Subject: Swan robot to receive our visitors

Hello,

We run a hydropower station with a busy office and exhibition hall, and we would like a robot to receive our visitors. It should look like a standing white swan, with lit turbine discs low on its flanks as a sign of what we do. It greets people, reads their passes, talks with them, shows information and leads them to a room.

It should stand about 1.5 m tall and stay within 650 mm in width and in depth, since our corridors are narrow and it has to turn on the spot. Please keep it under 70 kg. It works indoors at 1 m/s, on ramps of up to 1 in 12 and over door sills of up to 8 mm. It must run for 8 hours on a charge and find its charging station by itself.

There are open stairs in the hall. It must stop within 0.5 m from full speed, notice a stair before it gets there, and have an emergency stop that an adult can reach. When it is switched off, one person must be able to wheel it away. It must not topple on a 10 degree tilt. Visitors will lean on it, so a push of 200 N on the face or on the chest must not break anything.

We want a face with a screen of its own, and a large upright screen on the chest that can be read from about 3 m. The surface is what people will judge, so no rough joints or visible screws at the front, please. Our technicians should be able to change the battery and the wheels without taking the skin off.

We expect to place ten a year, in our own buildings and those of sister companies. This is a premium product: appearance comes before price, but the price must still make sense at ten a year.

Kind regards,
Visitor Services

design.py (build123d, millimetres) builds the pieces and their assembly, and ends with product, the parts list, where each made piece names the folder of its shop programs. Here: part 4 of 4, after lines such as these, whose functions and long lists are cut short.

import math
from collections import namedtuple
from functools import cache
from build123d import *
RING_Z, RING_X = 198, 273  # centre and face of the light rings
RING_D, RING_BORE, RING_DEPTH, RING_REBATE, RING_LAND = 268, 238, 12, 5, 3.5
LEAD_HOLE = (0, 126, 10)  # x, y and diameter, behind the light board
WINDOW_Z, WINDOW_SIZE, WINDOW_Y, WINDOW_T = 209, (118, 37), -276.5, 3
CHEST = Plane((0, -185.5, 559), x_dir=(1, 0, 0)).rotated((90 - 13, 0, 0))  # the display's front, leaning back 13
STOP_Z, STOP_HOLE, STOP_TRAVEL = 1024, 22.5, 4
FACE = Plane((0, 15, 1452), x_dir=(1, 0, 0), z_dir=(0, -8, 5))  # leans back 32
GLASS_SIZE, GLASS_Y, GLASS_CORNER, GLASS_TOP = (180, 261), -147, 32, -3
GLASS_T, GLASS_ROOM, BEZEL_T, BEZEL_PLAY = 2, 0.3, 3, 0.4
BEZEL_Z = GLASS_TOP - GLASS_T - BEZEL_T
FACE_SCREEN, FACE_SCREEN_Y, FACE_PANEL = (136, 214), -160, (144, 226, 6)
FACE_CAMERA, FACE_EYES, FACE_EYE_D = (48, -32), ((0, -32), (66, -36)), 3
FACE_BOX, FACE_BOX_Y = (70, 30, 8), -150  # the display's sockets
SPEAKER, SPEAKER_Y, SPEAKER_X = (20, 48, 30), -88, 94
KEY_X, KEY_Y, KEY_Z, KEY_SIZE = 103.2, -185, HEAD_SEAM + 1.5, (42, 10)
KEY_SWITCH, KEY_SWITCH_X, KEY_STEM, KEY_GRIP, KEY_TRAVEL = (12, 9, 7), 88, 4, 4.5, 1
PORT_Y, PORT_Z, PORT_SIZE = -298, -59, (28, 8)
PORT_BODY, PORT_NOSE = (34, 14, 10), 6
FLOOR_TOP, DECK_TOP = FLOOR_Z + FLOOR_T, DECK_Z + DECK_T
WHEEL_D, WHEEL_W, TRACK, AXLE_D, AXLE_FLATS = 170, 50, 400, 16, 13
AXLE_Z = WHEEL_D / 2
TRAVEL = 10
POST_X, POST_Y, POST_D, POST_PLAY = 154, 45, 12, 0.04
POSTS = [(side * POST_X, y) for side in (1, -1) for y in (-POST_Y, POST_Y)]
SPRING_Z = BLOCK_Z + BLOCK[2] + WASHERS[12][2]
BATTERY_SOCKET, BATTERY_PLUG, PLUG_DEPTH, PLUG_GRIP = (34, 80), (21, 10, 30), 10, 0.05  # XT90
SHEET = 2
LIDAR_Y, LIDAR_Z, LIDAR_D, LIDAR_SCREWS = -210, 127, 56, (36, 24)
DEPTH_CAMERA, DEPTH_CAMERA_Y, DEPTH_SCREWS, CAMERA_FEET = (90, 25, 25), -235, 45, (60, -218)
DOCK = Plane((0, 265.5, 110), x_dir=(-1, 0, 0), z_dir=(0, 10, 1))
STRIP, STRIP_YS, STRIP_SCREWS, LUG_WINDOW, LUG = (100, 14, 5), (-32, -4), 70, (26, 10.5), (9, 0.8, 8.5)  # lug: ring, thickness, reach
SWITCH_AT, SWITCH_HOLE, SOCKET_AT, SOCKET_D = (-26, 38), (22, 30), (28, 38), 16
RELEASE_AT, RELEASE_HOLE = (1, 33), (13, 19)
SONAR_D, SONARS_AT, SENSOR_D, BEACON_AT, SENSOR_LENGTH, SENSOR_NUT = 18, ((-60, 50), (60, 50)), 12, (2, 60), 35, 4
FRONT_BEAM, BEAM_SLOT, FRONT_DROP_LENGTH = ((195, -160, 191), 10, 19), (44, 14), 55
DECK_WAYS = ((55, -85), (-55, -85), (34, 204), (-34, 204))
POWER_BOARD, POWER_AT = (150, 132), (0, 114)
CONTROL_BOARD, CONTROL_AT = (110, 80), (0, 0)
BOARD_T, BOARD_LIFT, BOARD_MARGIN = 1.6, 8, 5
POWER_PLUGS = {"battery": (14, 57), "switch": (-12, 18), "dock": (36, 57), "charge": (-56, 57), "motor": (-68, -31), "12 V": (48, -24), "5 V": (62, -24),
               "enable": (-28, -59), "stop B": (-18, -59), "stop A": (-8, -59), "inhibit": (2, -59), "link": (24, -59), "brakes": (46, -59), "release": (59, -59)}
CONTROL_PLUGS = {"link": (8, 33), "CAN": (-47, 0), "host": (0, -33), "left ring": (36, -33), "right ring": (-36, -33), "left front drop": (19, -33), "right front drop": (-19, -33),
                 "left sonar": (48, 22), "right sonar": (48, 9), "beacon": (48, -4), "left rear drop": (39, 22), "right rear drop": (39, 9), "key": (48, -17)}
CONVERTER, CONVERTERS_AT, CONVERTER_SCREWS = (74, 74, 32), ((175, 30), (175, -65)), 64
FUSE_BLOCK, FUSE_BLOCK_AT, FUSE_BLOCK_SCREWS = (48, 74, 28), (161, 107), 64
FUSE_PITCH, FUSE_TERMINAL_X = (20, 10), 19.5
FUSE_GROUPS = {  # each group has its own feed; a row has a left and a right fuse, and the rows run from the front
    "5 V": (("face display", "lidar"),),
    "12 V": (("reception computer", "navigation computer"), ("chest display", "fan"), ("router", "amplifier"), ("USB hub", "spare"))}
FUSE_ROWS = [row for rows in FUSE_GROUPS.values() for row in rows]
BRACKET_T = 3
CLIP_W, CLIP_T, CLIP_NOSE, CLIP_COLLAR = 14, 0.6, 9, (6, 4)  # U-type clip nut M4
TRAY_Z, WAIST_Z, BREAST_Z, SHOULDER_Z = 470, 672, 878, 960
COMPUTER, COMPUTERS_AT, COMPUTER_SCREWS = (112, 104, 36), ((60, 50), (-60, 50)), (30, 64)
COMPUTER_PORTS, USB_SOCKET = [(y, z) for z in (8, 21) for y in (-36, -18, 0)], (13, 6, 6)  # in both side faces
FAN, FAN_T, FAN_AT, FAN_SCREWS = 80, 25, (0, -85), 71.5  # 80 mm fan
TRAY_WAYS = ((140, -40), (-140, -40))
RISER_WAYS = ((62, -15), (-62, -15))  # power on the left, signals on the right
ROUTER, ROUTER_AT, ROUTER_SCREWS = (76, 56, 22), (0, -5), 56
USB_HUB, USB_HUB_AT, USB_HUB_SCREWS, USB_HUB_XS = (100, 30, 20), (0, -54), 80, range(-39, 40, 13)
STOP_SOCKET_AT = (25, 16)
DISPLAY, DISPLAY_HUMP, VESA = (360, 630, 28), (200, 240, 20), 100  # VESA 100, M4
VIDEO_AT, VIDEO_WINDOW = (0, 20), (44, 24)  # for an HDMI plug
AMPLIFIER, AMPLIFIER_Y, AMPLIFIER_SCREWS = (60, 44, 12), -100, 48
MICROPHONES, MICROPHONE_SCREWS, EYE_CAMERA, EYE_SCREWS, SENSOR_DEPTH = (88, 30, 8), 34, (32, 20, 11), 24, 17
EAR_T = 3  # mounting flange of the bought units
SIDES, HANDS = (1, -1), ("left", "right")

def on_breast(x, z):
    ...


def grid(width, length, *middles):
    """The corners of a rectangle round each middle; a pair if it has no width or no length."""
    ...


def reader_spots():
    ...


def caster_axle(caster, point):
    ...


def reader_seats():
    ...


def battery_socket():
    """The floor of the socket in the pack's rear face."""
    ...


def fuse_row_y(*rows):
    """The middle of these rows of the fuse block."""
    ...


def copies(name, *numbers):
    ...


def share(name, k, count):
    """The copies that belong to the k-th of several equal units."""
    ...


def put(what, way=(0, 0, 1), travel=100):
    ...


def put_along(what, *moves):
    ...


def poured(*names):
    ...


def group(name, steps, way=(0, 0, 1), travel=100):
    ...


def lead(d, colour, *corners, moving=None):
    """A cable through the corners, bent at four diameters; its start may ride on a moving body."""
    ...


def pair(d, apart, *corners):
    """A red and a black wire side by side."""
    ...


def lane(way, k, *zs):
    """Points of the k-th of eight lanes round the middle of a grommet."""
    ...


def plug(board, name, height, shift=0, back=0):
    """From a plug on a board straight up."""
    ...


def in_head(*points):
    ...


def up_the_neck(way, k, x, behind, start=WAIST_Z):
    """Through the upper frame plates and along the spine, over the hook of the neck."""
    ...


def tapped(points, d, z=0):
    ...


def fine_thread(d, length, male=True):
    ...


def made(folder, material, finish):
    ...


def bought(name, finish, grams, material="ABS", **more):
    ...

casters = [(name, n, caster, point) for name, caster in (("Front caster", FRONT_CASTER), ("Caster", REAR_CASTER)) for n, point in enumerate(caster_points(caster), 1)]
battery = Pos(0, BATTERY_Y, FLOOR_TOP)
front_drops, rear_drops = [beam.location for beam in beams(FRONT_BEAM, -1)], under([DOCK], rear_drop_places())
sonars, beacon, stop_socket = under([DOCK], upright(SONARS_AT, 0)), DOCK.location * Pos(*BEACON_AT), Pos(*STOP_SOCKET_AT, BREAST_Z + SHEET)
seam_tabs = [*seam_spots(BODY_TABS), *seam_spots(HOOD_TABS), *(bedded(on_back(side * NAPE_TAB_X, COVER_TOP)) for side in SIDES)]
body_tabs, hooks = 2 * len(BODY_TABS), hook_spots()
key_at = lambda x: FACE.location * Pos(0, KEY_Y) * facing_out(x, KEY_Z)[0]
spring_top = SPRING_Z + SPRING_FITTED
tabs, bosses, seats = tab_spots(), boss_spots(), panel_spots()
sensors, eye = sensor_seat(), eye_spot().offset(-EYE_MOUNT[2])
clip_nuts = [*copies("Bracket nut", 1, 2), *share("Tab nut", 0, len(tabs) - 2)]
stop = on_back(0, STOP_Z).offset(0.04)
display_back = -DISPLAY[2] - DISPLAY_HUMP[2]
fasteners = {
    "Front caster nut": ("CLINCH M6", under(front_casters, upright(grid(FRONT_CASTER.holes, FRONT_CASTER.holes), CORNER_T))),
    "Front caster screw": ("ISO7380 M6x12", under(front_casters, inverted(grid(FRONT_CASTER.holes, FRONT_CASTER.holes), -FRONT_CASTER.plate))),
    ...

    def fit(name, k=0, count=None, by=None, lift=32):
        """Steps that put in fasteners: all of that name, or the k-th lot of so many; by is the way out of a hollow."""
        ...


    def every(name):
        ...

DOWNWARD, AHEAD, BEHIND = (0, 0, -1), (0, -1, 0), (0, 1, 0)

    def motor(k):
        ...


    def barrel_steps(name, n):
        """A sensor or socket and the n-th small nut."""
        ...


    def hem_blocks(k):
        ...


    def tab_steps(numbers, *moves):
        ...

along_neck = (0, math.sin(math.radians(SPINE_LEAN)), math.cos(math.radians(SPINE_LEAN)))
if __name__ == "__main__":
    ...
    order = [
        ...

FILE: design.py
        *group("chest panel", [{"put": ["Surround-1"]}, put("Screen cover-1", -CHEST.z_dir), put(share("Keeper", 0, len(seats)), -CHEST.z_dir),
                               put(copies("Side mask", 1, 2), -CHEST.z_dir), put(copies("End mask", 1, 2), -CHEST.z_dir),
                               *(put(f"Reader window-{k + 1}", spot.z_dir) for k, spot in enumerate(reader_spots()))], CHEST.z_dir),
        put("Head shim-1", FACE.z_dir), *group("head plate", [{"put": ["Head plate-1"]}, put("Amplifier-1", FACE.z_dir), *fit("Amplifier screw")], FACE.z_dir), *fit("Head plate screw"),
        *group("head", [
            {"put": ["Hood-1"]}, put(["Stop switch-1", "Stop button-1"], stop.z_dir), put("Stop nut-1", -stop.z_dir, 45),
            *tab_steps(range(body_tabs, len(seam_tabs) - 2), (0, -60, -60), Vector(along_neck) * -300), *tab_steps(range(len(seam_tabs) - 2, len(seam_tabs)), (0, 0, -60)),
            *group("yoke", [{"put": ["Crown yoke-1"]}, *fit("Hook insert")], -FACE.y_dir, 500),
            put(["Left head rail-1", "Right head rail-1"], -FACE.z_dir, 60), poured("Left rail bed-1", "Right rail bed-1", "Yoke bed-1"),
            put(copies("Loudspeaker", 1, 2), -FACE.z_dir, 40)], along_neck, 560),
        *fit("Hook screw", lift=20), *fit("Cover screw", 4, 2),
        {"group": "key", "steps": [{"put": ["Key holder-1"]}, *fit("Key insert"), put(["Key switch-1", "Key stem-1"], (1, 0, 0), 30), put("Side key-1", (1, 0, 0), 30)]},
        put_along("@key", (-45, 0, 0), FACE.z_dir * 70), *fit("Key screw"),
        # Loudspeakers and key are plugged through the face's opening, and the face on its loops before it is set in; the stop's lead through the back.
        *group("face", [{"put": ["Face bezel-1"]}, *fit("Bezel standoff"), put(["Face display-1", "Face camera-1"], -FACE.z_dir), put("Face glass-1", FACE.z_dir)], FACE.z_dir),
        *fit("Head screw", lift=70),
        # The battery is changed with the robot standing: the dock panel is laid aside on its leads, and the rear stop taken out.
        put("Battery-1", BEHIND, 420), *group("rear stop", [{"put": ["Battery stop-1"]}, put("Strap pad-1", AHEAD, 30)], BEHIND, 130),
        *fit("Battery stop screw", 0, 2, (0, 130, 0), 12), put("Battery plug-1", BEHIND, 130),
        *group("dock", [
            {"put": ["Dock panel-1"]}, put(copies("Contact strip", 1, 2), DOCK.z_dir), *fit("Strip screw"), put(copies("Lug", 1, 2), -DOCK.z_dir), *fit("Lug washer"), *fit("Lug screw"),
            *barrel_steps("Drop sensor-1", 1), *barrel_steps("Drop sensor-2", 2), *barrel_steps("Beacon receiver-1", 3),
            put(["Main switch-1", "Release switch-1", "Charge socket-1", *copies("Sonar", 1, 2)], DOCK.z_dir), put(["Socket nut-1", *copies("Sonar nut", 1, 2)], -DOCK.z_dir, 45)], BEHIND), *fit("Dock screw"),
        put("Back cover-1", BEHIND, 350), *fit("Cover screw", 0, 8),
    ]

    tab_holders = [*copies("Cover bracket", 1, 2), *(f"{plate}-1" for plate in ("Tray", "Waist plate", "Breast plate", "Shoulder plate") for _ in SIDES)]
    joins = [
        # MIG fillet welds; the frame is powder coated as one, and its tabs are set to the covers at first fitting
        *([f"Upright-{n}", other, "weld"] for n in (1, 2) for other in (f"Frame foot-{n}", f"Brace-{n}", *tab_holders[2::2])),
        *([f"Brace-{n}", f"Frame foot-{n}", "weld"] for n in (1, 2)),
        *(["Spine-1", other, "weld"] for other in ("Breast plate-1", "Shoulder plate-1", "Spine flange-1")),
        # self-clinching nuts and standoffs: the sheet flows into their knurl
        *([name, holder, "press"] for kind, holder in (("Foot nut", "Deck-1"), ("Board standoff", "Deck-1"), ("Fan nut", "Tray-1"), ("Reader nut", "Breast plate-1"),
                                                       ("Sensor nut", "Shoulder plate-1"), ("Bezel standoff", "Face bezel-1")) for name in every(kind)),
        *([name, f"{holder}-{k + 1}", "press"] for kind, holder in (("Front caster nut", "Caster bracket"), ("Caster nut", "Caster bridge")) for k in (0, 1) for name in share(kind, k, 4)),
        # knurled inserts, melted in
        *([name, block, "press"] for name, block in zip(every("Hem insert"), hem_blocks(0) + hem_blocks(1))),
        *([f"Boss insert-{n}", f"Shell boss-{n}", "press"] for n in (1, 2)),
        *([name, f"Runner-{k + 1}", "press"] for k in (0, 1) for name in share("Runner insert", k, 4)),
        *([name, holder, "press"] for kind, holder in (("Hook insert", "Crown yoke-1"), ("Eye insert", "Eye mount-1"), ("Key insert", "Key holder-1")) for name in every(kind)),
        # pushed on by hand
        ["Battery plug-1", "Battery-1", "press"],
        *([f"{name} switch-1", "Dock panel-1", "snap"] for name in ("Main", "Release")),
        *([name, holder, "clamp"] for name, holder in zip(clip_nuts, tab_holders)),
        *([name, holder, "snap"] for name, holder in zip(share("Deck grommet", 0, 4) + share("Frame grommet", 0, 8), ["Deck-1"] * 4 + tab_holders[2:])),
        # the chest panel weighs 13 N, is held by 14 N at each seat, and is pushed out from behind, one corner first
        *([f"Magnet-{n}", f"Keeper-{n}", "magnet"] for n in range(1, len(seats) + 1)),
        # retaining compound, cured with the block on its posts
        *([f"Slide bush-{n + 1}", f"Axle block-{n // 4 + 1}", "glue"] for n in range(8)),
        # adhesive tape
        *([name, "Floor plate-1", "glue"] for name in share("Buffer", 0, 4)),
        *([f"Strap pad-{n}", f"Battery stop-{n}", "glue"] for n in (1, 2)),
        *([name, f"Battery strap-{k + 1}", "glue"] for k in (0, 1) for name in share("Strap liner", k, 3)),
        *([f"{mask} mask-{n}", "Screen cover-1", "glue"] for mask in ("Side", "End") for n in (1, 2)),
        *([f"Cover pad-{n + 1}", holder, "glue"] for n, holder in enumerate(clip_nuts)),
        *([f"Light board-{k + 1}", name, "glue"] for k in (0, 1) for name in share("Ring cup", k, 4)),
        *([f"Loudspeaker-{k + 1}", f"{hand.title()} head rail-1", "glue"] for k, hand in enumerate(HANDS)),
        *([f"Face {name}-1", "Face bezel-1", "glue"] for name in ("glass", "display", "camera")),
        # methacrylate adhesive
        *([name, "Body-1", "glue"] for name in (*hem_blocks(0), *hem_blocks(1), *share("Panel seat", 0, len(seats)), *copies("Shell boss", 1, 2),
                                                "Eye mount-1", "Window frame-1", "Service socket-1", "Seam seal-1")),
        *([f"Cup bed-{k + 1}", name, "glue"] for k in (0, 1) for name in ("Body-1", *share("Ring cup", k, 4))),
        *([f"{hand} cradle bed-1", name, "glue"] for hand in ("Left", "Right") for name in ("Body-1", "Chin cradle-1")),
        *([f"{hand} rail bed-1", name, "glue"] for hand in ("Left", "Right") for name in ("Hood-1", f"{hand} head rail-1")),
        *(["Yoke bed-1", name, "glue"] for name in ("Hood-1", "Crown yoke-1")),
        *([f"Seam tab-{n + 1}", "Body-1" if n < body_tabs else "Hood-1", "glue"] for n in range(len(seam_tabs))),
        *([a + "-1", b + "-1", "glue"] for a, b in (("Slot wall", "Slot floor"), ("Slot wall", "Slot roof"), ("Screen cover", "Surround"), ("Camera window", "Window frame"),
                                                    ("Key switch", "Key holder"), ("Side key", "Key stem"))),
        *([f"{a}-{n}", b.format(n), "glue"] for n in (1, 2) for a, b in (("Reader window", "Surround-1"), ("Runner", "Turbine rim-{}"))),
        *([f"{a}-{n}", b.format(n), "glue"] for n in range(1, len(seats) + 1) for a, b in (("Magnet", "Panel seat-{}"), ("Keeper", "Surround-1"))),
    ]

    bodies, joints, stops, springs = {"chassis": ["Floor plate-1"]}, [], [], []
    for k, (hand, side) in enumerate(zip(HANDS, SIDES)):
        slide, wheel = f"{hand} slide", f"{hand} wheel"
        bodies[slide] = [f"Axle block-{k + 1}", f"Axle cap-{k + 1}", *motor(k)[:2], *share("Slide bush", k, 4), *share("Spring washer", k, 2), *share("Cap screw", k, 4)]
        bodies[wheel] = motor(k)[2:]
        joints += [{"name": slide, "type": "slide", "on": "chassis", "moves": slide, "at": [side * POST_X, POST_Y, AXLE_Z], "axis": [0, 0, 1], "range": [-TRAVEL, TRAVEL]},
                   {"name": wheel, "type": "hinge", "on": slide, "moves": wheel, "at": [side * TRACK / 2, 0, AXLE_Z], "axis": [1, 0, 0]}]
        stops += [{"joint": slide, "at": -TRAVEL, "between": [f"Axle block-{k + 1}", f"Buffer-{2 * k + 1}"]},
                  {"joint": slide, "at": TRAVEL, "between": [f"Spring washer-{2 * k + 1}", f"Spring seat-{2 * k + 1}"]}]
        springs += [{"copy": name, "from": [slide, [x, y, SPRING_Z]], "to": ["chassis", [x, y, spring_top]]} for name, (x, y) in zip(share("Spring", k, 2), POSTS[2 * k:])]
    for k, (name, n, caster, point) in enumerate(casters, 1):
        fork, wheel = f"swivel {k}", f"caster {k}"
        bodies[fork], bodies[wheel] = [f"{name} fork-{n}"], [f"{name} wheel-{n}"]
        joints += [{"name": fork, "type": "hinge", "on": "chassis", "moves": fork, "at": [*point, caster.height - 7.5], "axis": [0, 0, 1]},
                   {"name": wheel, "type": "hinge", "on": fork, "moves": wheel, "at": list(caster_axle(caster, point)), "axis": [1, 0, 0]}]
    bodies["start key"] = ["Key stem-1", "Side key-1"]
    joints.append({"name": "start", "type": "slide", "on": "chassis", "moves": "start key", "at": list(key_at(KEY_SWITCH_X + KEY_SWITCH[2]).position), "axis": [-1, 0, 0],
                   "range": [0, KEY_TRAVEL], "holds_by": ["Key stem-1", "Key switch-1"]})
    bodies["stop button"] = ["Stop button-1"]
    joints.append({"name": "stop", "type": "slide", "on": "chassis", "moves": "stop button", "at": list(stop.origin), "axis": list(-stop.z_dir), "range": [0, STOP_TRAVEL],
                   "holds_by": ["Stop button-1", "Stop switch-1"]})

    power, control = (POWER_AT, POWER_PLUGS), (CONTROL_AT, CONTROL_PLUGS)
    left_way, right_way, rear_left, rear_right = DECK_WAYS
    left_riser, right_riser = RISER_WAYS
    unit_top = DECK_TOP + CONVERTER[2] - 3
    behind = lambda seat, x, y, *depths: [seat.from_local_coords((x, y, -depth)) for depth in depths]
    router_port = lambda x: [(x, 55, WAIST_Z - 12), (x, ROUTER_AT[1] + ROUTER[1] / 2, WAIST_Z - 12)]
    from_hub = lambda k, top=745: [(USB_HUB_AT[0] + USB_HUB_XS[k], USB_HUB_AT[1], z) for z in (WAIST_Z + SHEET + USB_HUB[2] - USB_SOCKET[2], top)]
    through_tray = lambda side, k, top: lane(TRAY_WAYS[side < 0], k, 440, top)
    into_head = lambda x, z: in_head((x, -45, -62), (x, -75, z))

    def from_computer(side, k, top):
        """Out of a socket in the outer side face, with room for the plug, and up."""
        y, z = COMPUTERS_AT[0][1] + COMPUTER_PORTS[k][0], TRAY_Z + SHEET + COMPUTER_PORTS[k][1]
        face, room = COMPUTERS_AT[0][0] + COMPUTER[0] / 2, 54 if k < 3 else 44
        return [(side * (face - USB_SOCKET[2]), y, z), (side * (face + room), y, z), (side * (face + room - 8), y, top)]

    def from_rear(start, way, k, top, board, name, shift=0, back=0):
        """Up through the deck and in a loop to a board; the loop slides down through the grommet when the dock panel is laid aside."""
        end = plug(board, name, 290, shift, back)[::-1]
        return [*start, *lane(way, k, 205, 300), (way[0], 165, top), (end[0][0], min(end[0][1], 110), top), *end]

    def from_fuse(load, top):
        row = next(row for row in FUSE_ROWS if load in row)
        return [(FUSE_BLOCK_AT[0] + FUSE_TERMINAL_X * SIDES[row.index(load)], FUSE_BLOCK_AT[1] + fuse_row_y(row), z) for z in (DECK_TOP + FUSE_BLOCK[2], top)]

    def to_feed(rail, top):
        return [(FUSE_BLOCK_AT[0], FUSE_BLOCK_AT[1] + fuse_row_y(*FUSE_GROUPS[rail]), z) for z in (top, DECK_TOP + FUSE_BLOCK[2])]

    # Rails (wire in mm2)
    #   24 V, 30 A (6): battery (own protection board and thermistor) - XT90 plug - power board F1 - main switch - bus.
    #       The charge socket (F5, 5 A; 0.75) and the dock's strips (F6, 7.5 A; 1.5) each feed the battery's side of the switch through a blocking diode:
    #       a bleeder holds each dead without its charger, both charge with the switch off, and neither keeps the robot on.
    #   24 V, 25 A, motors (4): F2 - relays K1 and K2 in series - motor driver - both hub motors (phases, brake, Hall sensors and encoder in one lead through each axle, with a plug 80 mm from it; 12 A peak each).
    #   24 V, 3 A (0.25): F7 - stop circuit, brakes, and link lead - control board - light boards, sonars, drop sensors and beacon receiver.
    #       Each of the two stop channels has its own contact in the button, lead, watchdog, latch (K3, K5) and motor relay (K1, K2); the second feeds the driver's enable input.
    #       The driver's precharge and the brakes' supply pass both latches in series, so either channel alone cuts the drives and drops the brakes.
    #       Both channels open on the stop, a charger's plug, the release switch, a loss of power, or 10 ms without the control board's pulses,
    #       and stay open until the side key is pressed and the control board has found K1 and K2 open.
    #   24 V, 2 A (0.25): F8, on the battery's side of the main switch - release switch - both brakes (0.4 A each), past the driver's outputs.
    #       One hand then wheels the robot with 17 N, switched off or with the stop pressed. The robot shuts down with a tenth of its charge left,
    #       which holds the brakes off for almost seven hours; with a dead pack, the plug-in charger feeds F8.
    #   12 V, 10 A (1.5): F3 - main converter - the fuse block's rear eight ways: computers and chest display 4 A each (0.5), amplifier 2 A, router, USB hub and fan 1 A each (0.25).
    #   5 V, 5 A (0.75): F4 - logic converter - its front two ways: face display 2 A, lidar 1 A (0.25).
    #   The frame floats: neither pole of the battery is tied to it.
    #   On average 80 W go into the converters, 10 W to lights, sensors and boards and 15 W to drives and brakes.
    #   Leads have their cores in one sheath unless they are a red and a black wire. Small plugs and cable ties are left out
    # Signals
    #   Control board: both stop channels, the relays' outputs, dock voltage and charger plug (link); side key (0.5 mA); four drop sensors, two rear sonars and the dock's beacon;
    #       its gyroscope and tilt sensor; motor driver (CAN). A long press on the key shuts the computers down.
    #       Its pulses pass a gate that either front drop sensor shuts without software. They also end if it hangs, if driver or navigation computer fall silent,
    #       if the stop channels disagree, or if the wheels don't follow a stop for the rear drop sensors, sonars, lidar or depth camera.
    #   Navigation computer (right): lidar, depth camera (obstacles and low steps), control board (USB). Its map keeps the robot a metre from stairs.
    #   Reception computer (left): both displays, the touch glass (through the face display), the service socket under the bill, and through the USB hub
    #       face and eye cameras, microphones, readers and amplifier. The router joins the two, and the building's Wi-Fi.
    plug_back = Plane(battery * battery_socket()).offset(BATTERY_PLUG[2])
    cables = [
        *(lead(5, colour, *behind(plug_back, 5 * pole, 0, 0, -26), *lane(rear_left, k, 190, 300), *plug(power, "battery", 300, 3.6 * pole)[::-1])
          for colour, pole, k in (("red", 1, 0), ("black", -1, 4))),
        *(lead(5, "red", *from_rear(behind(DOCK, SWITCH_AT[0] - 6 * pole, SWITCH_AT[1] - 8, 26, 50), rear_left, k, top, power, "switch", 0, 3.6 * pole)) for pole, k, top in ((1, 1, 385), (-1, 3, 378))),
        *(lead(3, colour, *from_rear(behind(DOCK, LUG[2], y, 12, depth), rear_left, k, top, power, "dock", 2.5 * pole))
          for colour, pole, y, depth, k, top in zip(("red", "black"), SIDES, STRIP_YS, (48, 38), (5, 6), (372, 366))),
        lead(4, "black", *from_rear(behind(DOCK, SOCKET_AT[0] + 3, SOCKET_AT[1], 16, 52), rear_right, 4, 385, power, "charge")),
        lead(3, "black", *from_rear(behind(DOCK, SOCKET_AT[0] - 3, SOCKET_AT[1], 16, 52), rear_right, 5, 378, power, "inhibit")),
        lead(4, "yellow", *from_rear(behind(DOCK, *RELEASE_AT, 26, 50), rear_right, 6, 360, power, "release")),
        *(lead(4, "grey", *from_rear(behind(DOCK, *at, SENSOR_LENGTH, 54), way, k, top, control, name))
          for name, at, way, k, top in (("left sonar", SONARS_AT[0], rear_left, 7, 392), ("right sonar", SONARS_AT[1], rear_right, 3, 392), ("beacon", BEACON_AT, rear_right, 0, 372))),
        *(lead(3, "grey", *from_rear([*behind(Plane(rear_drops[k]), 0, 0, SENSOR_LENGTH, SENSOR_LENGTH + 12), (side * 48, 212, 120)], way, 2, 398, control, f"{hand} rear drop"))
          for k, (hand, side, way) in enumerate(zip(HANDS, SIDES, (rear_left, rear_right)))),
        *(lead(3, "grey", *behind(Plane(front_drops[k]), 0, 0, FRONT_DROP_LENGTH, FRONT_DROP_LENGTH + 30), *lane(way, 6, 212, 295), *plug(control, f"{hand} front drop", 295)[::-1])
          for k, (hand, way) in enumerate(zip(HANDS, (left_way, right_way)))),
        *pair(4.5, (0, 7.2, 0), *plug(power, "motor", 335), (-175, 20, 335), (-175, 20, unit_top)),
        lead(3, "yellow", *plug(power, "enable", 280), (-146, 10, 285), (-146, 10, unit_top)),
        lead(3, "black", *plug(power, "brakes", 292), (-137, 22, 285), (-137, 22, unit_top)),
        lead(4.5, "red", *plug(power, "5 V", 283), (70, 30, 283), (155, 30, 285), (155, 30, unit_top)),
        lead(6, "red", *plug(power, "12 V", 310), (153, -60, 310), (153, -60, unit_top)),
        *(lead(d, "red", (x, y, unit_top), (x, y, top), *to_feed(rail, top)) for rail, d, x, y, top in (("12 V", 6, 166, -50, 308), ("5 V", 4.5, 157, 12, 296))),
        lead(5, "grey", *plug(power, "link", 255), (31, 65, 295), (16, 44, 315), (1, 23, 295), *plug(control, "link", 255)[::-1]),
        lead(3, "grey", *plug(control, "CAN", 285), (-146, -10, 285), (-146, -10, unit_top)),
        *(lead(7, "black", (side * (POST_X - 12), 0, AXLE_Z), (side * 106, 0, AXLE_Z), (side * 106, 115, AXLE_Z), (side * 106, 115, 196), (side * left_way[0], left_way[1] + 5, 196), (side * left_way[0], left_way[1] + 5, top),
               (x, -66, top), (x, -66, unit_top), moving=f"{hand} slide") for hand, side, x, top in zip(HANDS, SIDES, (-194, -156), (318, 298))),
        *(lead(1.5, colour, (side * (RING_X - RING_DEPTH - BOARD_T), side * 2 * pole, RING_Z + LEAD_HOLE[1]), (side * 36 + 1.25 * pole, side * 2 * pole, RING_Z + LEAD_HOLE[1]),
               *plug(control, f"{hand} ring", 290, 1.25 * pole)[::-1]) for hand, side in zip(HANDS, SIDES) for colour, pole in (("red", -1), ("black", 1))),
        lead(3, "red", (10, LIDAR_Y + 26, 134), (10, -150, 134), (10, -150, 205), *lane(left_way, 5, 205, 300), *from_fuse("lidar", 300)[::-1]),
        lead(4, "blue", (-10, LIDAR_Y + 26, 134), (-10, -150, 134), (-10, -150, 205), *lane(right_way, 7, 205, 350), (-125, -80, 390), *through_tray(-1, 1, 546), *from_computer(-1, 3, 546)[::-1]),
        lead(4, "black", (-DEPTH_CAMERA[0] / 2, -247, WINDOW_Z), (-75, -247, WINDOW_Z), (-75, -130, WINDOW_Z), *lane(right_way, 5, 205, 340), *through_tray(-1, 3, 533), *from_computer(-1, 4, 533)[::-1]),
        lead(4, "black", *plug(control, "host", 345), (-70, -70, 380), *through_tray(-1, 5, 540), *from_computer(-1, 5, 540)[::-1]),
        lead(4, "red", *from_fuse("reception computer", 345), *through_tray(1, 1, 526), *from_computer(1, 0, 526)[::-1]),
        lead(4, "red", *from_fuse("navigation computer", 415), (-130, 20, 415), *through_tray(-1, 2, 520), *from_computer(-1, 0, 520)[::-1]),
        lead(4, "red", *from_fuse("chest display", 345), *through_tray(1, 6, 535), *behind(CHEST, 140, 0, 70, DISPLAY[2])),
        lead(3, "red", *from_fuse("router", 345), *through_tray(1, 0, 560), (120, 10, 600), (25, 55, 630), *router_port(25)),
        lead(3, "red", *from_fuse("USB hub", 345), *lane(TRAY_WAYS[0], 5, 440, 560), (115, -8, 590), *lane(left_riser, 5, WAIST_Z - 35, WAIST_Z + 40), (66, USB_HUB_AT[1], WAIST_Z + 40),
             (66, USB_HUB_AT[1], WAIST_Z + 12), (USB_HUB[0] / 2, USB_HUB_AT[1], WAIST_Z + 12)),
        *pair(1.5, (0, 2, 0), *from_fuse("fan", 340), (140, -85, 390), (30, FAN_AT[1], 420), (30, FAN_AT[1], TRAY_Z + SHEET)),
        lead(3, "red", *from_fuse("amplifier", 345), *through_tray(1, 7, 555), (125, -8, 590), *up_the_neck(left_riser, 0, 22, 0), *into_head(54, -34), *in_head((54, -105, -34), (AMPLIFIER[0] / 2, -105, -34))),
        lead(3, "red", *from_fuse("face display", 345), (140, -40, 440), (140, -40, 560), (125, 0, 596), *up_the_neck(left_riser, 1, 22, 8), *into_head(60, -27),
             *in_head((60, -245, -27), (22, -245, -27), (22, FACE_BOX_Y - FACE_BOX[1] / 2, -18))),
        *(lead(1.5, colour, *plug(control, "key", 405, 0, 1.25 * pole),
               *(Vector(corner) + (0.75 * pole, 0, 0) for corner in ((128, -10, 430), *through_tray(1, 2, 560), (120, -4, 590), *up_the_neck(left_riser, 2, 22, -6), *into_head(66, -27))),
               *in_head(*((x + pole, y, z + pole) for x, y, z in ((66, -160, -30), (KEY_SWITCH_X + 3, -160, KEY_Z), (KEY_SWITCH_X + 3, KEY_Y + KEY_SWITCH[0] / 2, KEY_Z)))))
          for colour, pole in zip(("red", "black"), SIDES)),
        *(lead(3, "yellow", *plug(power, f"stop {channel}", 400), (80, 10, 425), (128, -10, 430), *through_tray(1, k, 560), (115, -14, 585), *lane(left_riser, k, WAIST_Z - 35, WAIST_Z + 60),
               *behind(Plane(stop_socket), 2.5 * side, 0, 70, 20)) for channel, side, k in zip("AB", SIDES, (3, 4))),
        *(lead(3, "yellow", *behind(Plane(stop_socket), 2.5 * side, 0, -1.5, -50), (STOP_SOCKET_AT[0] + 2.5 * side, 63, 935), (STOP_SOCKET_AT[0] + 2.5 * side, 63, 1000),
               *behind(stop, -28, 3 * side, 34), stop.from_local_coords((-8.5, 3 * side, -34))) for side in SIDES),
        *(lead(5, "blue", *from_computer(side, 1, 545), (x, 55, 610), *router_port(x)) for side, x in ((1, 5), (-1, -20))),
        lead(6, "black", *from_computer(1, 2, 555), (70, -5, 560), *behind(CHEST, *VIDEO_AT, 105, -display_back - USB_SOCKET[2])),
        lead(4, "black", *from_computer(1, 3, 540), (115, 10, 590), *lane(left_riser, 6, WAIST_Z - 35, 745), *from_hub(6)[::-1]),
        lead(6, "black", *from_computer(1, 4, 560), (-62, 10, 585), *up_the_neck(right_riser, 6, -24, -4), *into_head(-58, -27),
             *in_head((-58, -245, -27), (-8, -245, -27), (-8, FACE_BOX_Y - FACE_BOX[1] / 2, -18))),
        lead(3, "black", *from_computer(1, 5, 548), (-62, 20, 595), *up_the_neck(right_riser, 4, -22, -11), *into_head(-66, -34),
             *in_head((-66, -262, -34), (0, -272, -48), (0, PORT_Y + PORT_BODY[1] / 2, -48))),
        lead(3, "black", *from_hub(0), *up_the_neck(right_riser, 0, -22, 5, BREAST_Z), *into_head(-53, -34), *in_head((-53, -105, -34), (-AMPLIFIER[0] / 2, -105, -34))),
        lead(3, "black", *from_hub(1), *up_the_neck(right_riser, 1, -22, 11, BREAST_Z), *into_head(-63, -21),
             *in_head((-20, -125, -21), (FACE_CAMERA[0], -100, -21), (*FACE_CAMERA, -30), (*FACE_CAMERA, BEZEL_Z - 6))),
        *(lead(3, "black", *from_hub(k), *lane(right_riser, k, BREAST_Z - 35, SHOULDER_Z + 20), *ends)
          for k, ends in ((2, behind(sensors, -30, 0, 30, 0)), (3, [*behind(eye, -38, 0, 30, EAR_T / 2), *behind(eye, -EYE_CAMERA[0] / 2, 0, EAR_T / 2)]))),
        *(lead(3, "black", *from_hub(k), *lane(way, 5, BREAST_Z - 35, BREAST_Z + 35), *(seat.from_local_coords((0, 22 + rise, z)) for rise, z in ((20, -25), (20, 6), (-2, 6))))
          for k, way, seat in zip((5, 4), RISER_WAYS, reader_seats())),
        lead(0.5, "black", *in_head(*((0, FACE_SCREEN_Y - FACE_SCREEN[1] / 2 + 1, z) for z in (BEZEL_Z + BEZEL_T, BEZEL_Z)))),
        *(wire for side in SIDES for wire in pair(1.5, FACE.y_dir * 2, *in_head((side * AMPLIFIER[0] / 2, AMPLIFIER_Y + 12, -36), (side * 45, AMPLIFIER_Y + 12, -36), (side * 45, -140, -36),
                                                                                 (side * 62, -140, -36), (side * 62, SPEAKER_Y, -36), (side * (SPEAKER_X - SPEAKER[0]), SPEAKER_Y, -36)))),
    ]

    STEEL, ALUMINIUM, SHEET_ALUMINIUM = "mild steel S235", "aluminium 6061-T6", "aluminium 5052-H32"
    WHITE, FRAME_BLACK, BLUE = "#f2f2f0 paint", "#2a2c30 paint", "#1c3a9c paint"
    HUB_MOTOR = "hub servo motor 6.5 inch 24 V 200 W with encoder and spring-applied brake 4 N m"
    BIG_CASTER, CASTER = "swivel castor 75 mm, 70 kg", "swivel castor 50 mm, 50 kg"
    STOP, KEY = "emergency stop switch 22 mm, latching, 2 NC, 24 V 3 A", "momentary push switch 24 V 50 mA"
    product = {
        "name": "Swan reception robot",
        "yearly": 10,
        "pieces": {
            **{name: made(name.lower().replace(" ", "_"), material, finish) for material, finish, names in (
                ("PVC", WHITE, ("Body", "Hood")),  # rigid: it takes up no water, and moves with the ABS that is bonded to it
                ("ABS", WHITE, ("Back cover", "Left wing", "Right wing", "Side key", "Window frame", "Slot floor", "Slot wall", "Slot roof")),
                ("ABS", "white plastic", ("Hem block", "Left rear block", "Right rear block", "Shell boss", "Panel seat", "Seam tab", "Eye mount", "Key holder")),
                ("PETG", "white plastic", ("Ring cup", "Chin cradle", "Left head rail", "Right head rail", "Crown yoke")),
                ("ABS", "#121214 plastic", ("Surround",)),
                ("PETG", "#121214 plastic", ("Dock panel",)),
                ("ABS", BLUE, ("Turbine rim",)),
                ("PETG", BLUE, ("Runner",)),
                ("acrylic", "clear", ("Screen cover",)),
                ("acrylic", "#30333a plastic", ("Reader window",)),  # smoked
                ("acrylic", "#0c0c0e plastic", ("Camera window",)),
                (SHEET_ALUMINIUM, "#0c0c0e paint", ("Face bezel",)),
                ("acrylic", "#dfeaff plastic", ("Light ring",)),
                ("rubber", "black rubber", ("Cover pad", "Buffer")),
                ("foam", "#2a2a2c foam", ("Strap pad", "Side mask", "End mask")),
                ("felt", "#2a2a2c felt", ("Strap liner",)),
                (STEEL, FRAME_BLACK, ("Floor plate", "Frame foot", "Upright", "Brace", "Tray", "Waist plate", "Breast plate", "Shoulder plate", "Spine", "Spine flange")),
                (STEEL, "zinc steel", ("Caster bracket", "Caster bridge", "Battery stop", "Battery strap", "Dock bracket", "Slot bracket", "Lidar bracket", "Camera bracket", "Cover bracket",
                                       "Drop bracket", "Display bracket", "Display shim", "Head shim", "Crush sleeve", "Keeper")),
                ("hardened shaft steel", "steel", ("Guide post",)),
                ("spring steel", "blackened steel", ("Spring",)),
                (ALUMINIUM, "aluminium", ("Axle block", "Axle cap", "Deck pillar", "Spring seat", "Hub cap", "Head plate")),
                (SHEET_ALUMINIUM, "aluminium", ("Deck",)),
                ("brass C260", "nickel", ("Contact strip",)),
                ("FR4", "green plastic", ("Power board", "Control board")),
                ("FR4", "white plastic", ("Light board",))) for name in names},
            **{name: {"bought": standard} for name, (standard, _) in fasteners.items()},
            **{name: bought("thick washer M4, DIN 7349", "zinc steel", 1.2, "steel") for name in ("Hem washer", "Boss washer")},
            "Bezel standoff": {"bought": fasteners["Bezel standoff"][0], "finish": "blackened steel"},
            "Motor stator": bought(HUB_MOTOR, "steel", 1500, "steel"),
            "Motor rotor": bought(HUB_MOTOR, "aluminium", 1250, "aluminium"),
            "Motor bearing": bought(HUB_MOTOR, "steel", 40, "steel"),
            "Brake magnet": bought(HUB_MOTOR, "steel", 400, "steel"),
            "Brake disc": bought(HUB_MOTOR, "steel", 70, "steel"),
            "Slide bush": bought("linear ball bushing LM12UU, sealed and greased", "steel", 42, "steel"),
            "Tyre": bought(HUB_MOTOR, "black rubber", 420, "rubber"),
            "Front caster plate": bought(BIG_CASTER, "zinc steel", 120, "steel"),
            "Front caster fork": bought(BIG_CASTER, "zinc steel", 125, "steel"),
            "Front caster wheel": bought(BIG_CASTER, "#3a3a3c plastic", 110, "TPU"),
            "Caster plate": bought(CASTER, "zinc steel", 80, "steel"),
            "Caster fork": bought(CASTER, "zinc steel", 70, "steel"),
            "Caster wheel": bought(CASTER, "#3a3a3c plastic", 45, "TPU"),
            "Battery": bought("lithium battery pack 24 V 55 Ah with protection board, thermistor and XT90 socket", "#27508c plastic", 11000),
            "Battery plug": bought("XT90 plug, 40 A", "#e0b81c plastic", 10, "PA6"),
            "Fuse block": bought("fuse block for mini blade fuses, split 8 + 2 with a feed for each group and a return bus, 32 V 30 A", "#1c1c1e plastic", 70),
            "Lug": bought("ring lug M4, bent 90 degrees", "nickel", 1.5, "copper"),
            "Sonar": bought("ultrasonic sensor M18, 0.05 to 1.5 m, 24 V 0.5 W", "#101012 plastic", 20, threads=fine_thread(SONAR_D, SENSOR_LENGTH)),
            "Front drop sensor": bought("laser distance switch M18, time of flight to 2 m, class 1, 10 ms, 24 V 0.6 W", "#101012 plastic", 35, threads=fine_thread(SONAR_D, FRONT_DROP_LENGTH)),
            "Drop sensor": bought("optical distance switch M12, to 0.5 m, 24 V 0.3 W", "#101012 plastic", 10, threads=fine_thread(SENSOR_D, SENSOR_LENGTH)),
            "Beacon receiver": bought("infrared receiver M12 for the dock's beacon, 24 V 0.2 W", "#101012 plastic", 10, threads=fine_thread(SENSOR_D, SENSOR_LENGTH)),
            "Stop socket": bought("M12 bulkhead connector, 4 pins, 4 A", "nickel", 14, "brass", threads=fine_thread(SENSOR_D, 20)),
            **{name: bought("panel nut M18 x 1", "nickel", 8, "brass", threads=fine_thread(SONAR_D, SENSOR_NUT, False)) for name in ("Sonar nut", "Front drop nut")},
            **{name: bought(f"U-type clip nut M4 for {sheet} mm sheet", "zinc steel", 4, "spring steel",
                            threads=[{"male": False, "d": 4, "pitch": 0.7, "from": [0, 0, -sheet], "to": [0, 0, -sheet - CLIP_COLLAR[1]]}]) for name, sheet in (("Tab nut", SHEET), ("Bracket nut", BRACKET_T))},
            "Barrel nut": bought("panel nut M12 x 1", "nickel", 4, "brass", threads=fine_thread(SENSOR_D, SENSOR_NUT, False)),
            "USB hub": bought("USB hub, 6 ports, 12 V 6 W", "#1c1c1e paint", 80, "aluminium", threads=tapped(grid(USB_HUB_SCREWS, 0), 3)),
            "Service socket": bought("USB-C panel socket with lead", "#101012 plastic", 7),
            "Key switch": bought(KEY, "black plastic", 1.5),
            "Key stem": bought(KEY, "black plastic", 0.2),
            "Seam seal": bought("silicone foam gasket, dispensed as a bead", "#8c8c8e foam", 6, "foam"),
            **{name: bought("two-part methacrylate resin adhesive, gap filling to 4 mm", "#d8d2bc plastic", grams, "resin")
               for name, grams in (("Cup bed", 8), ("Left rail bed", 1.5), ("Right rail bed", 1.5), ("Left cradle bed", 1.2), ("Right cradle bed", 1.2), ("Yoke bed", 4))},
            "Lidar": bought("2D lidar, 5 V 2 W", "#101012 plastic", 110, threads=tapped(grid(*LIDAR_SCREWS), 3)),
            "Depth camera": bought("depth camera, USB 5 V 2 W", "#3c3e42 plastic", 75, threads=tapped(grid(DEPTH_SCREWS, 0), 3)),
            "Motor driver": bought("two-channel servo driver 24 V 2 x 15 A, CAN, with enable input and two brake outputs", "#1c1c1e paint", 420, "aluminium"),
            "Main converter": bought("DC converter 24 V to 12 V 10 A, short-circuit proof", "aluminium", 290, "aluminium"),
            "Logic converter": bought("DC converter 24 V to 5 V 5 A, short-circuit proof", "aluminium", 260, "aluminium"),
            "Computer": bought("embedded computer 12 V 20 W", "#45484e paint", 480, "aluminium", threads=tapped(grid(*COMPUTER_SCREWS), 3)),
            "Router": bought("Wi-Fi router with Ethernet switch and built-in aerials, 12 V 3 W", "#1c1c1e plastic", 90, threads=tapped(grid(ROUTER_SCREWS, 0), 3)),
            "Fan": bought("fan 80 x 25, 12 V 1.5 W", "black plastic", 80),
            "Chest display": bought("27 inch display 12 V 28 W, VESA 100", "#101012 plastic", 5000, threads=tapped(grid(VESA, VESA), 4, display_back)),
            "Reader": bought("card and code reader, USB 5 V 1 W", "#8e9298 plastic", 35),
            "Microphones": bought("microphone array, USB 5 V 1 W", "#101012 plastic", 25),
            "Eye camera": bought("camera module, USB 5 V 1 W", "#101012 plastic", 8),
            "Face camera": bought("camera module 12 mm, USB 5 V 0.5 W", "#23262e plastic", 2),
            "Face display": bought("10.1 inch display with touch controller, 5 V 4 W", "#33287a plastic", 260),
            "Face glass": bought("capacitive touch glass 179 x 260 x 2", "clear", 235, "glass"),
            "Amplifier": bought("audio amplifier 12 V 2 x 5 W", "#1c1c1e paint", 40, "aluminium", threads=tapped(grid(AMPLIFIER_SCREWS, 0), 3)),
            "Loudspeaker": bought("boxed loudspeaker 4 ohm 5 W", "#101012 plastic", 35),
            "Main switch": bought("snap-in rocker switch 24 V 30 A", "black plastic", 18),
            "Release switch": bought("snap-in rocker switch, two poles, 24 V 6 A", "#e0b81c plastic", 6),
            "Charge socket": bought("GX16 charging socket 24 V 5 A, 4 pins, two of them bridged by the plug", "nickel", 12, "zinc", threads=fine_thread(SOCKET_D, 12)),
            "Socket nut": bought("panel nut M16 x 1", "nickel", 3, "brass", threads=fine_thread(SOCKET_D, 3, False)),
            "Stop switch": bought(STOP, "#b9bcc0 plastic", 30, threads=fine_thread(22, 18)),
            "Stop button": bought(STOP, "#c01818 plastic", 8),
            "Stop nut": bought("panel nut M22 x 1", "black plastic", 2, threads=fine_thread(22, 6, False)),
            "Deck grommet": bought("grommet for a 32 mm hole in 4 mm plate", "black rubber", 3, "rubber"),
            "Frame grommet": bought("grommet for a 32 mm hole in 2 mm sheet", "black rubber", 2, "rubber"),
        },
        "bodies": bodies,
        "joins": joins,
        "joints": joints,
        "stops": stops,
        "springs": springs,
        "drives": [{"joint": f"{hand} wheel", "by": [f"Motor stator-{n}", f"Motor rotor-{n}"], "rated": 5, "peak": 12, "speed": 675, "brake": True} for n, hand in enumerate(HANDS, 1)],
        "rolls": {"along": [0, -1, 0], "wheels": [*([f"{hand} wheel", f"Tyre-{n}"] for n, hand in enumerate(HANDS, 1)),
                                              *([f"caster {k}", f"{name} wheel-{n}"] for k, (name, n, _, _) in enumerate(casters, 1))]},
        "cables": cables,
        "order": order,
        "show": [{"move": {"start": KEY_TRAVEL}, "seconds": 0.2}, {"move": {"start": 0}, "seconds": 0.2}, {"light": True, "seconds": 0.4}, {"move": {"roll": 600}, "seconds": 2},
                 {"move": {f"swivel {n}": 180 for n in range(1, 5)}, "seconds": 0.7}, {"move": {"roll": 0}, "seconds": 2},
                 {"move": {"left slide": TRAVEL, "right slide": TRAVEL}, "seconds": 0.4}, {"move": {"left slide": 0, "right slide": 0}, "seconds": 0.4},
                 {"move": {"stop": STOP_TRAVEL}, "seconds": 0.3}],
        "spec": {"size": [None, None, 1500], "grams": 66000, "volts": 24, "watts": 105, "run_hours": 8,
                 # A visitor leans on the face, or pushes the chest panel.
                 "loads": [{"on": "Face glass-1", "newtons": 200, "way": list(-FACE.z_dir), "at": list(FACE.from_local_coords((0, -260, GLASS_TOP)))},
                           {"on": "Screen cover-1", "newtons": 200, "way": list(-CHEST.z_dir), "at": list(on_breast(0.01, 570).origin)}]},
    }
